We need a leaf spring for small box and boat trailers, sold in pairs to trailer builders and as a spare. The axle takes 1,200 kg on two springs, and nothing else holds it in place, so the spring also has to locate it and take the braking. Reckon on 20,000 springs a year. I'd like a works cost of €25 or less. Keep it under 10 kg, so one person can hold it up under a frame.

It has to fit what's already out there. The pivots are 5/8 inch bolts, 710 mm apart with no load on: the front one in a fixed hanger, the rear one in a swinging shackle, both at least 47 mm wide inside. The axle seat sits on top of the spring and a clamp plate goes underneath. Between them they hold 70 mm of its length, and the U-bolts leave room for 55 mm of height. The seat has a 14 mm locating hole, 8 mm deep, and the plate has a 25 mm hole right through. With no load on the spring, the seat should be 110 mm below the pivot line, give or take 10. Fully loaded, the spring should settle at least 20 mm, or the trailer hops. The frame's rubber stops the axle 45 mm above that no-load position, and going that far mustn't leave a lasting sag. After a bump the axle and wheels, about 80 kg, hang from the springs for a moment, and they have to cope with that too.

These trailers get backed into salt water and never see grease. Whatever wears at the pivots should be a stock size that an owner can knock out and replace. We're a spring works, but we can't roll tapered bar, and we don't machine anything once it's hard.

## Design

**What reaches the steel**

Half of 1,200 kg is 600 kg a spring. Boats and boxes are rarely loaded evenly from side to side, so I rate each spring at 700 kg, or 6,870 N. Each eye then carries 3,435 N. The clamp holds 70 mm of the length, which leaves a bending arm of 355 − 35 = 320 mm and a moment of 3,435 × 320 = 1.10 kN·m at its edge.

The rubber stops the axle at 45 mm, but rubber gives, so I work to 51 mm. The third case is the axle hanging after a bump, which pulls the spring the wrong way.

**Six thin leaves, stepped in length**

A single tapered leaf would be lightest, but we can't roll one. That leaves a pack of constant-section bar.

The hanger's 47 mm suits 1 3/4 inch bar, 44.45 mm wide. I take it 5/16 inch (7.94 mm) thick with 3 mm edge radii, as sharp edges start fatigue cracks. One leaf then has a section modulus of about 445 mm³. Six leaves sharing evenly see 1.10 × 10⁶ / (6 × 445) = 412 MPa at 700 kg.

Three leaves of the same total strength would each be 11.2 mm thick, and the pack 1.4 times as stiff. The six settle by PL³/(2E·6I) = 3,435 × 320³ / (2 × 206,000 × 6 × 1,766) = 26 mm at 700 kg, or 22 mm at 600 kg. The three would settle only 16 mm, which misses the 20 mm asked for. A seventh leaf of this bar would make the pack 56 mm high, more than the U-bolts allow. Six make 47.9 mm, primer between them included.

Six full-length leaves would weigh about 12.8 kg. The bending moment falls toward the eyes anyway, so the lower leaves get shorter: 630, 560, 410, 300 and 226 mm. Beyond the second leaf's tip the main leaf is alone for about 53 mm, at 3,435 × 53 / 445 = 409 MPa, close to the stress at the clamp.

**Getting the leaves to share**

The top face of the main leaf has a 670 mm radius for 25 degrees each side, then runs straight to the eyes. This puts the pivot line 108 mm above the axle seat. Leaves 2 to 5 follow the same curve.

The sixth is so short that it would take more than its share. I give its top face an 800 mm radius, so its tips stand about 1 mm off and it joins in late.

Before assembly the main leaf is cambered 1.5 degrees flatter than it will sit, and leaves 2, 3 and 4 are 1.2, 0.4 and 0.1 degrees tighter. Drawing them together bends the main leaf against its working load. I expect that to take some 50 MPa off it, still to be tested.

**Eyes without welding or grinding**

The main leaf's ends are rolled up into eyes. A welded-on eye risks cracks in this steel and adds an operation. The roll covers 338 degrees and ends in a scarf that lies 0.5 mm above the leaf, so the bush is seated almost all round.

We can't bore the eye after hardening, so it must be right as rolled, and the bush must forgive it. A bronze bush needs grease and costs more. A plain PA6 nylon sleeve runs dry. Its outside is the stock 7/8 inch (22.225 mm), pressed into a 21.925 mm eye. The open eye gives a little, hence the generous 0.3 mm of grip. The 16.5 mm bore closes to about 16.25 mm when pressed in, for a 15.875 mm bolt. Pressure on the bolt is about 5 MPa at 700 kg.

**When the axle hangs**

Without a tie, the dropping axle would hang on the main leaf alone. Two clips, 245 mm each side of the centre, tie the top three leaves together and keep them from fanning out. A clip with a cross bolt and spacer does the same job with three more pieces, so I fold plain strip over the main leaf instead.

The clip is 2 mm wider inside than the leaves, and there is 1 mm over the main leaf's flat. The clip's shoulders catch the leaf's rounded edges first, after about half a millimetre. One 8 mm rivet holds each clip to the third leaf. Its tail is upset into a countersink, 0.4 mm below the face, because the second leaf slides there.

**The centre joint**

An M8 bolt draws the pack together. Its round head, 12.7 mm across and 6.5 mm high, drops into the axle seat's hole as a dowel. The 60 mm shank leaves 5.3 mm beyond the nut, inside the clamp plate's hole. In service the U-bolts do the clamping.

**How each piece is made**

- **Leaves:** SAE 5160 spring steel flat bar, cambered hot, drilled, hardened, shot peened and coated with 0.03 mm of zinc-rich primer. All six use one bar size, which keeps buying simple. The scarf must be cut before the eye closes, or a square tip runs into the leaf.
- **Bushes:** injection moulded. The mould parts on a plane through the bush's axis, so the outside needs no draft. The bore is cored from both ends and reamed straight.
- **Clips:** mild steel strip from a progressive die, left as an open U. It has to be soft enough to fold on the pack.
- **Rivets and bolts:** cold headed. The bolt's thread is rolled, and it is hardened to class 8.8.
- **Nut:** bought, ISO 4032 M8. It runs on freely, which matters because the bolt's round head takes no spanner.

**Order of assembly**

1. Press the bushes into the main leaf.
2. Rivet the open clips to the third leaf.
3. Put the second leaf under the main leaf, then bring up the third with its clips still open, then the other three.
4. Drop the bolt through. With a press bearing on its head, tighten the nut to 20 Nm and centre-punch the thread behind it.
5. Fold the clips over.
6. Preset the pack three times through 75 mm, just past yield, so that it does its settling here and not on the road. The press counts the strokes.
7. Plug the bushes and dip the whole spring in black paint.

**Check against the brief**

- **Load, 600 kg a spring:** static strength met by calculation; rated 700 kg. Sharing is never quite even, and I estimate up to 520 MPa in the worst leaf, to be tested, but under half the 1,250 MPa yield. Fatigue life isn't shown: it has to be worked out at the clamp, eyes and rivet holes, then tested.
- **Settling, 20 mm or more:** 22 mm calculated for even steps, without friction. Our lower leaves are longer than that, which stiffens the pack, and friction between the leaves will take some off too. The rate has to be worked out for the real lengths and tested, and the lower leaves shortened if it misses 20 mm.
- **45 mm bump without sag:** to be tested. Even sharing gives E·t·δ/L² = 814 MPa at 51 mm. I estimate about 1,010 MPa in the worst leaf, against a yield near 1,250.
- **Hanging axle:** to be tested, with the clips' folded legs as the point to watch.
- **Locating and braking:** to be tested on an axle, once the bending that the brakes' torque adds at the clamp is worked out.
- **Seat 100 to 120 mm below the pivots:** met, 108 mm.
- **Pivots and hangers:** met; 710 mm centres, 5/8 inch bolts, 44.45 mm wide in 47.
- **Clamp:** met; 47.9 mm high in 55, with a 12.7 mm dowel in the 14 mm hole.
- **Mass under 10 kg:** met, about 8.5 kg.
- **Replaceable wear part:** met; a stock 7/8 inch bush that drives out.
- **Salt water:** not met yet. The sliding leaves would rub through plain paint, so they have a zinc-rich primer under it, as zinc also protects bare steel close beside it. How long that lasts between sliding leaves has to be tested in salt water, and it adds cost. The pivots aren't sealed, and PA6 swells when wet, which can use up the play on the bolt. Soaked bushes must be tried, and the bore opened if they bind.
- **€25:** not costed; to be priced at 20,000 a year before release. One bar size, as-rolled eyes, moulded bushes and folded clips all serve it.

Weak spots I accept: about 0.4 mm of play at the pivots and no stop within the spring itself.

I can't accept a life that depends on peening and presetting being done properly without a check on both, because a broken main leaf can let go of the axle. Arch and rate are checked after presetting, but a pack that skipped it could pass both. So the press counts three full strokes for each pack, and test strips are peened with the leaves every shift. Still, nothing in the pack holds the axle if the main leaf breaks near an eye. That stays open until its life is proved or the second leaf is wrapped round the eyes.

design.py (build123d, millimetres) builds the pieces and their assembly, and ends with product, the parts list, where each made piece names the folder of its shop programs. Its other words: bodies: what moves as one, the first standing still; joins: how the copies of a body hold; followers: pushed along until they touch; order: each copy with the way it comes from, and how far; show: about six seconds of the product at work; stands: false if it is held, hung or bolted down; mounted: what a wall, door or bench holds; set: formed after fitting; part_of: the larger machine; limbs: a latch, tab or flap that bends as part of its piece; carries: the load of its use; yearly: how many are made in a year; spec: the ratings, loads, sizes and flows of such a product.

FILE: design.py
"""Six-leaf eye-to-eye trailer spring, rated 700 kg, for 5/8 inch hanger and shackle bolts."""
from math import asin, cos, degrees, radians, sin, tan

from build123d import *


LEAF_W = 44.45  # 1 3/4 inch, for a hanger 47 to 50 wide inside
LEAF_T = 7.938  # 5/16 inch
LEAF_PITCH = 8  # a leaf and its zinc-rich primer, 0.03 on each face
LEAF_EDGE_R = 3
CAMBER_R = 670  # top face of the main leaf
CAMBER_ANGLE = 25  # each side of the bolt; beyond it the leaves run straight
LEAF_LENGTH = {2: 630, 3: 560, 4: 410, 5: 300, 6: 226}
LEAF_NIP = {1: -1.5, 2: 1.2, 3: 0.4, 4: 0.1}  # degrees of extra free camber, which the bolt draws out
LAST_CAMBER_R = 800  # the sixth leaf is flatter: its tips stand 1 off, so that it takes load late and only its share
CENTRE_HOLE_D = 8.5

# Bushes: plain nylon sleeves
BUSH_D = 22.225  # the standard 7/8 inch spring bush
BUSH_GRIP = 0.3  # press fit, of which the open eye takes up about a quarter
BUSH_BORE = 16.5  # straight; pressed in, it closes to 16.25 and runs on a 5/8 inch bolt
BUSH_CHAMFER = 0.6
BUSH_LEAD_L = 1.5
BUSH_LEAD_ANGLE = 20

# Eyes: rolled to size on a pin; the tip is scarfed and runs on under the bush
EYE_CENTRES = 710
EYE_BORE = BUSH_D - BUSH_GRIP
EYE_ANGLE = 338
EYE_SEAM = 0.5

# Rebound clips
CLIP_LEAF = 3  # they are riveted to the third leaf
CLIP_ANGLE = 20.8  # each side of the bolt
CLIP_W = 25
CLIP_T = 3.42
CLIP_BEND_R = 3.5
CLIP_FOLD_R = 5.5  # the shoulders, over the main leaf
CLIP_SIDE_PLAY = 1
CLIP_TOP_PLAY = 1  # set as the legs are folded on the pack
CLIP_GAP = 3  # between the folded ends

# Clip rivets
RIVET_D = 8
RIVET_HOLE_D = 8.2
RIVET_HEAD_D = 16
RIVET_HEAD_H = 5
RIVET_HEAD_R = 2
RIVET_SINK_D = 15  # 90 degree countersink in the clip leaf, for the upset tail of an 8 x 14 rivet
RIVET_RECESS = 0.4  # under the sliding face

# Centre bolt
BOLT_D = 8  # M8
BOLT_PITCH = 1.25
BOLT_L = 60
BOLT_THREAD_L = 25
BOLT_HEAD_D = 12.7  # 1/2 inch dowel for the hole in the axle seat
BOLT_HEAD_H = 6.5
BOLT_HEAD_R = 1
BOLT_NECK_R = 0.25
BOLT_CHAMFER = 0.8
NUT_AF = 13  # ISO 4032 M8: it runs on freely, as the round head takes no spanner
NUT_H = 6.8

# Work: about 200 N/mm between the eyes, 260 with the axle clamped on
RATED_LOAD = 6870  # N, 700 kg
CLAMP_L = 70  # the U-bolts hold this much of the pack still
RATED_FLEX = 4.5
BUMP_FLEX = 9  # 51 mm, at 1.85 times the rated load and 840 to 1010 MPa
REBOUND_FLEX = -1  # 6 mm, as the axle drops and hangs on the clips
PRESET_TRAVEL = 75  # just past yield

PACK_H = 5 * LEAF_PITCH + LEAF_T
PACK_TOP = BOLT_L
EYE_R = (EYE_BORE + LEAF_T) / 2  # centre line
EYE_ARM = EYE_CENTRES / 2 / cos(radians(CAMBER_ANGLE)) - (CAMBER_R - EYE_BORE / 2) * tan(radians(CAMBER_ANGLE))
CLIP_INSIDE_W = LEAF_W + 2 * CLIP_SIDE_PLAY
CLIP_INSIDE_H = (CLIP_LEAF - 1) * LEAF_PITCH + LEAF_T + CLIP_TOP_PLAY
RIVET_GRIP = CLIP_T + LEAF_T - RIVET_RECESS


def leaf_shape(n):
    """Half of leaf n on its centre line: camber radius, camber angle and straight end."""
    radius = (LAST_CAMBER_R if n == 6 else CAMBER_R + (n - 1) * LEAF_PITCH) + LEAF_T / 2
    if n == 1:
        return radius, CAMBER_ANGLE, EYE_ARM
    angle = degrees(LEAF_LENGTH[n] / 2 / radius)
    return radius, min(angle, CAMBER_ANGLE), radius * radians(max(angle - CAMBER_ANGLE, 0))


def on_arc(radius, angle):
    """A place on an arc that rises each side of the origin, with z toward the arc's centre."""
    return Pos(0, 0, radius) * Rot(0, -angle, 0) * Pos(0, 0, -radius)


def leaf_place(n):
    return Pos(0, 0, PACK_TOP - LEAF_T / 2 - (n - 1) * LEAF_PITCH)


def clip_seat(side):
    """Where a clip lies on the clip leaf's centre line; side is -1 or 1."""
    return on_arc(leaf_shape(CLIP_LEAF)[0], side * CLIP_ANGLE)


def eye_centre(side):
    """The middle of an eye of the main leaf, with z along its bore."""
    return on_arc(leaf_shape(1)[0], side * CAMBER_ANGLE) * Pos(side * EYE_ARM, 0, EYE_R) * Rot(90, 0, 0)


def rolled_eye():
    """About z; it leaves the leaf at the bottom, and its scarf lies along the leaf's top face."""
    with BuildPart() as eye:
        with BuildSketch(Plane.YZ):
            with Locations((-EYE_R, 0)):
                RectangleRounded(LEAF_T, LEAF_W, LEAF_EDGE_R)
        revolve(axis=Axis.Z, revolution_arc=EYE_ANGLE)
        with Locations((0, EYE_SEAM - EYE_BORE / 2)):
            Box(EYE_BORE, EYE_BORE, LEAF_W, align=(Align.MAX, Align.MAX, Align.CENTER), mode=Mode.SUBTRACT)
    return eye.part


def make_leaf(n):
    """Leaf n, counted from the top, around the middle of its centre hole."""
    radius, angle, straight = leaf_shape(n)
    with BuildPart() as leaf:
        with BuildLine(Plane.XZ) as path:
            camber = CenterArc((0, radius), radius, -90 - angle, 2 * angle)
            if straight:
                PolarLine(camber @ 0, straight, 180 - angle)
                PolarLine(camber @ 1, straight, angle)
        centre_line = path.wire()
        with BuildSketch(Plane(centre_line @ 0, x_dir=(0, 1, 0), z_dir=centre_line % 0)):
            RectangleRounded(LEAF_W, LEAF_T, LEAF_EDGE_R)
        sweep(path=centre_line)
        Hole(CENTRE_HOLE_D / 2, depth=LEAF_T)
        if n == 1:
            eye = add(eye_centre(1) * rolled_eye())
            mirror(eye, about=Plane.YZ)
        if n == CLIP_LEAF:
            with Locations(*[clip_seat(side) * Pos(0, 0, LEAF_T / 2) for side in (-1, 1)]):
                CounterSinkHole(RIVET_HOLE_D / 2, RIVET_SINK_D / 2, 2 * LEAF_T, 90)
    return leaf.part


def make_main_leaf():
    return make_leaf(1)


def make_second_leaf():
    return make_leaf(2)


def make_clip_leaf():
    return make_leaf(3)


def make_fourth_leaf():
    return make_leaf(4)


def make_fifth_leaf():
    return make_leaf(5)


def make_sixth_leaf():
    return make_leaf(6)


def make_bush():
    end, outer_r, bore_r = LEAF_W / 2, BUSH_D / 2, BUSH_BORE / 2
    with BuildPart() as bush:
        with BuildSketch(Plane.XZ) as wall:
            Polygon((bore_r, 0), (outer_r, 0), (outer_r, end - BUSH_LEAD_L),
                    (outer_r - BUSH_LEAD_L * tan(radians(BUSH_LEAD_ANGLE)), end), (bore_r, end), align=None)
            chamfer(wall.vertices().group_by(Axis.Y)[-1].sort_by(Axis.X)[0], BUSH_CHAMFER)
        revolve(axis=Axis.Z)
        mirror(about=Plane.XY)
    return bush.part


def make_clip():
    """As closed round the leaves; the origin is on the face that lies against the clip leaf."""
    with BuildSketch() as room:
        Rectangle(CLIP_INSIDE_W, CLIP_INSIDE_H, align=(Align.CENTER, Align.MIN))
        fillet(room.vertices().group_by(Axis.Y)[0], CLIP_BEND_R)
        fillet(room.vertices().group_by(Axis.Y)[-1], CLIP_FOLD_R)
    with BuildPart() as clip:
        with BuildSketch(Plane.YZ):
            offset(room.sketch, CLIP_T)
            add(room.sketch, mode=Mode.SUBTRACT)
            with Locations((0, CLIP_INSIDE_H)):
                Rectangle(CLIP_GAP, 4 * CLIP_T, mode=Mode.SUBTRACT)
        extrude(amount=CLIP_W / 2, both=True)
        Hole(RIVET_HOLE_D / 2, depth=CLIP_T)
    return clip.part


def make_rivet():
    """As set, its tail upset into the countersink; the origin is under the head."""
    tail_r = RIVET_SINK_D / 2 - RIVET_RECESS
    with BuildPart() as rivet:
        with BuildSketch(Plane.XZ) as profile:
            Polygon((0, -RIVET_HEAD_H), (RIVET_HEAD_D / 2, -RIVET_HEAD_H), (RIVET_HEAD_D / 2, 0), (RIVET_D / 2, 0),
                    (RIVET_D / 2, RIVET_GRIP - tail_r + RIVET_D / 2), (tail_r, RIVET_GRIP), (0, RIVET_GRIP), align=None)
            fillet(profile.vertices().group_by(Axis.Y)[0].sort_by(Axis.X)[-1], RIVET_HEAD_R)
        revolve(axis=Axis.Z)
    return rivet.part


def make_centre_bolt():
    """The origin is under the head, the shank points down."""
    with BuildPart() as bolt:
        Cylinder(BOLT_HEAD_D / 2, BOLT_HEAD_H, align=(Align.CENTER, Align.CENTER, Align.MIN))
        Cylinder(BOLT_D / 2, BOLT_L, align=(Align.CENTER, Align.CENTER, Align.MAX))
        tip, neck, crown = bolt.edges().filter_by(GeomType.CIRCLE).group_by(Axis.Z)
        fillet(crown, BOLT_HEAD_R)
        fillet(neck.sort_by(SortBy.RADIUS)[0], BOLT_NECK_R)
        chamfer(tip, BOLT_CHAMFER)
    return bolt.part


def make_nut():
    """It bears at z = 0."""
    with BuildPart() as nut:
        with BuildSketch():
            RegularPolygon(NUT_AF / 2, 6, major_radius=False)
        extrude(amount=NUT_H)
        with BuildSketch(Plane.XZ):
            Polygon((BOLT_D / 2, 0), (NUT_AF / 2, 0), (NUT_AF / 2 + NUT_H / 2 / tan(radians(30)), NUT_H / 2),
                    (NUT_AF / 2, NUT_H), (BOLT_D / 2, NUT_H), align=None)
        revolve(axis=Axis.Z, mode=Mode.INTERSECT)
    return nut.part


if __name__ == "__main__":
    bush, clip, rivet = make_bush(), make_clip(), make_rivet()
    clip_places = [leaf_place(CLIP_LEAF) * clip_seat(side) * Pos(0, 0, -LEAF_T / 2) for side in (-1, 1)]
    assembly = Compound(children=[
        leaf_place(1) * make_main_leaf(),  # Main leaf-1
        leaf_place(2) * make_second_leaf(),  # Second leaf-1
        leaf_place(3) * make_clip_leaf(),  # Clip leaf-1
        leaf_place(4) * make_fourth_leaf(),  # Fourth leaf-1
        leaf_place(5) * make_fifth_leaf(),  # Fifth leaf-1
        leaf_place(6) * make_sixth_leaf(),  # Sixth leaf-1
        *[leaf_place(1) * eye_centre(side) * bush for side in (-1, 1)],  # Bush
        *[place * clip for place in clip_places],  # Clip
        *[place * Pos(0, 0, -CLIP_T) * rivet for place in clip_places],  # Rivet
        Pos(0, 0, PACK_TOP) * make_centre_bolt(),  # Centre bolt-1
        Pos(0, 0, PACK_TOP - PACK_H) * Rot(180, 0, 30) * make_nut(),  # Nut-1
    ])

LEAVES = ["Main leaf", "Second leaf", "Clip leaf", "Fourth leaf", "Fifth leaf", "Sixth leaf"]
UP, DOWN = [0, 0, 1], [0, 0, -1]
SIDES = {"front": (1, -1), "rear": (2, 1)}


def arm(n, name):
    """The half of leaf n that bends outside the axle clamp."""
    i, side = SIDES[name]
    radius = leaf_shape(n)[0]
    root = leaf_place(n) * on_arc(radius, side * degrees(asin(CLAMP_L / 2 / radius)))
    xs = sorted([side * CLAMP_L / 2, side * EYE_CENTRES])
    return {"name": f"{name} leaf {n}", "of": f"{LEAVES[n - 1]}-1", "box": [[xs[0], -LEAF_W, -LEAF_T], [xs[1], LEAF_W, CAMBER_R]],
            "at": list(root.position), "axis": [0, side, 0], "range": [REBOUND_FLEX, BUMP_FLEX],  # the trailer's frame ends the bump
            "with": {1: [f"Bush-{i}"], CLIP_LEAF: [f"Clip-{i}", f"Rivet-{i}"]}.get(n, [])}


def flex(angle, seconds):
    return {"move": {f"{name} leaf 1": angle for name in SIDES}, "seconds": seconds}


product = {
    "name": "Six-leaf eye-to-eye trailer spring",
    "yearly": 20000,
    "part_of": "trailer suspension",
    "stands": False,
    "mounted": ["Bush-1", "Bush-2"],  # on the bolts of the hanger and the shackle
    "carries": [{"on": ["Sixth leaf-1"], "newtons": RATED_LOAD, "way": UP}],  # from the axle's clamp plate
    "spec": {"size": [EYE_CENTRES + EYE_BORE + 2 * LEAF_T, None, None], "grams": 8500},
    "pieces": {
        **{leaf: {"folder": leaf.lower().replace(" ", "_"), "material": "spring steel", "finish": "black paint over zinc-rich primer"} for leaf in LEAVES},
        "Bush": {"folder": "bush", "material": "PA6", "finish": "black plastic"},
        "Clip": {"folder": "clip", "material": "mild steel S235", "finish": "black paint", "set": True},
        "Rivet": {"folder": "rivet", "material": "cold-heading steel C10C", "finish": "black paint", "set": True},
        "Centre bolt": {"folder": "centre_bolt", "material": "bolt steel 23MnB4", "finish": "black zinc flake",
                        "threads": [{"male": True, "d": BOLT_D, "pitch": BOLT_PITCH, "from": [0, 0, -BOLT_L], "to": [0, 0, BOLT_THREAD_L - BOLT_L]}]},
        "Nut": {"bought": "ISO4032 M8", "finish": "black zinc flake"},
    },
    "bodies": {"pack": []},
    "joins": [*[[f"Bush-{i}", "Main leaf-1", "press"] for i in (1, 2)],
              *[[f"Rivet-{i}", "Clip leaf-1", "stake"] for i in (1, 2)]],
    "limbs": [arm(n, name) for name in SIDES for n in range(1, 7)],
    "followers": [{"joint": f"{name} leaf {n}", "between": [f"{name} leaf {n}", f"{name} leaf {n - 1}"], "toward": -1}
                  for name in SIDES for n in range(2, 7)],
    "show": [flex(RATED_FLEX, 1.5), flex(BUMP_FLEX, 0.7), flex(REBOUND_FLEX, 1), flex(6, 0.8), flex(RATED_FLEX, 0.5), flex(0, 1.5)],
    "order": [
        {"put": ["Main leaf-1"]},
        {"put": ["Bush-1", "Bush-2"], "from": [0, -1, 0], "travel": 60},
        {"put": ["Second leaf-1"], "from": DOWN, "travel": 60},
        {"group": "clipped leaf", "steps": [
            {"put": ["Clip leaf-1"]},
            *[{"put": [f"{piece}-{i}"], "from": [side * sin(radians(CLIP_ANGLE)), 0, -cos(radians(CLIP_ANGLE))], "travel": 60}
              for i, side in ((1, -1), (2, 1)) for piece in ("Clip", "Rivet")]]},
        {"put": ["@clipped leaf"], "from": DOWN, "travel": 80},  # the clips are still open
        *[{"put": [f"{leaf}-1"], "from": DOWN, "travel": 40} for leaf in LEAVES[CLIP_LEAF:]],
        {"put": ["Centre bolt-1"], "from": UP, "travel": 70},
        {"put": ["Nut-1"], "from": DOWN, "travel": 20,
         "then": ["tighten to 20 Nm while the stacking press bears on the bolt's head, and centre-punch the thread behind the nut",
                  "fold the clips' legs over the main leaf",
                  f"preset the pack three times through {PRESET_TRAVEL} mm, with the press counting full strokes, and check arch and rate",
                  "plug the bushes and dip the whole spring in black paint"]},
    ],
}
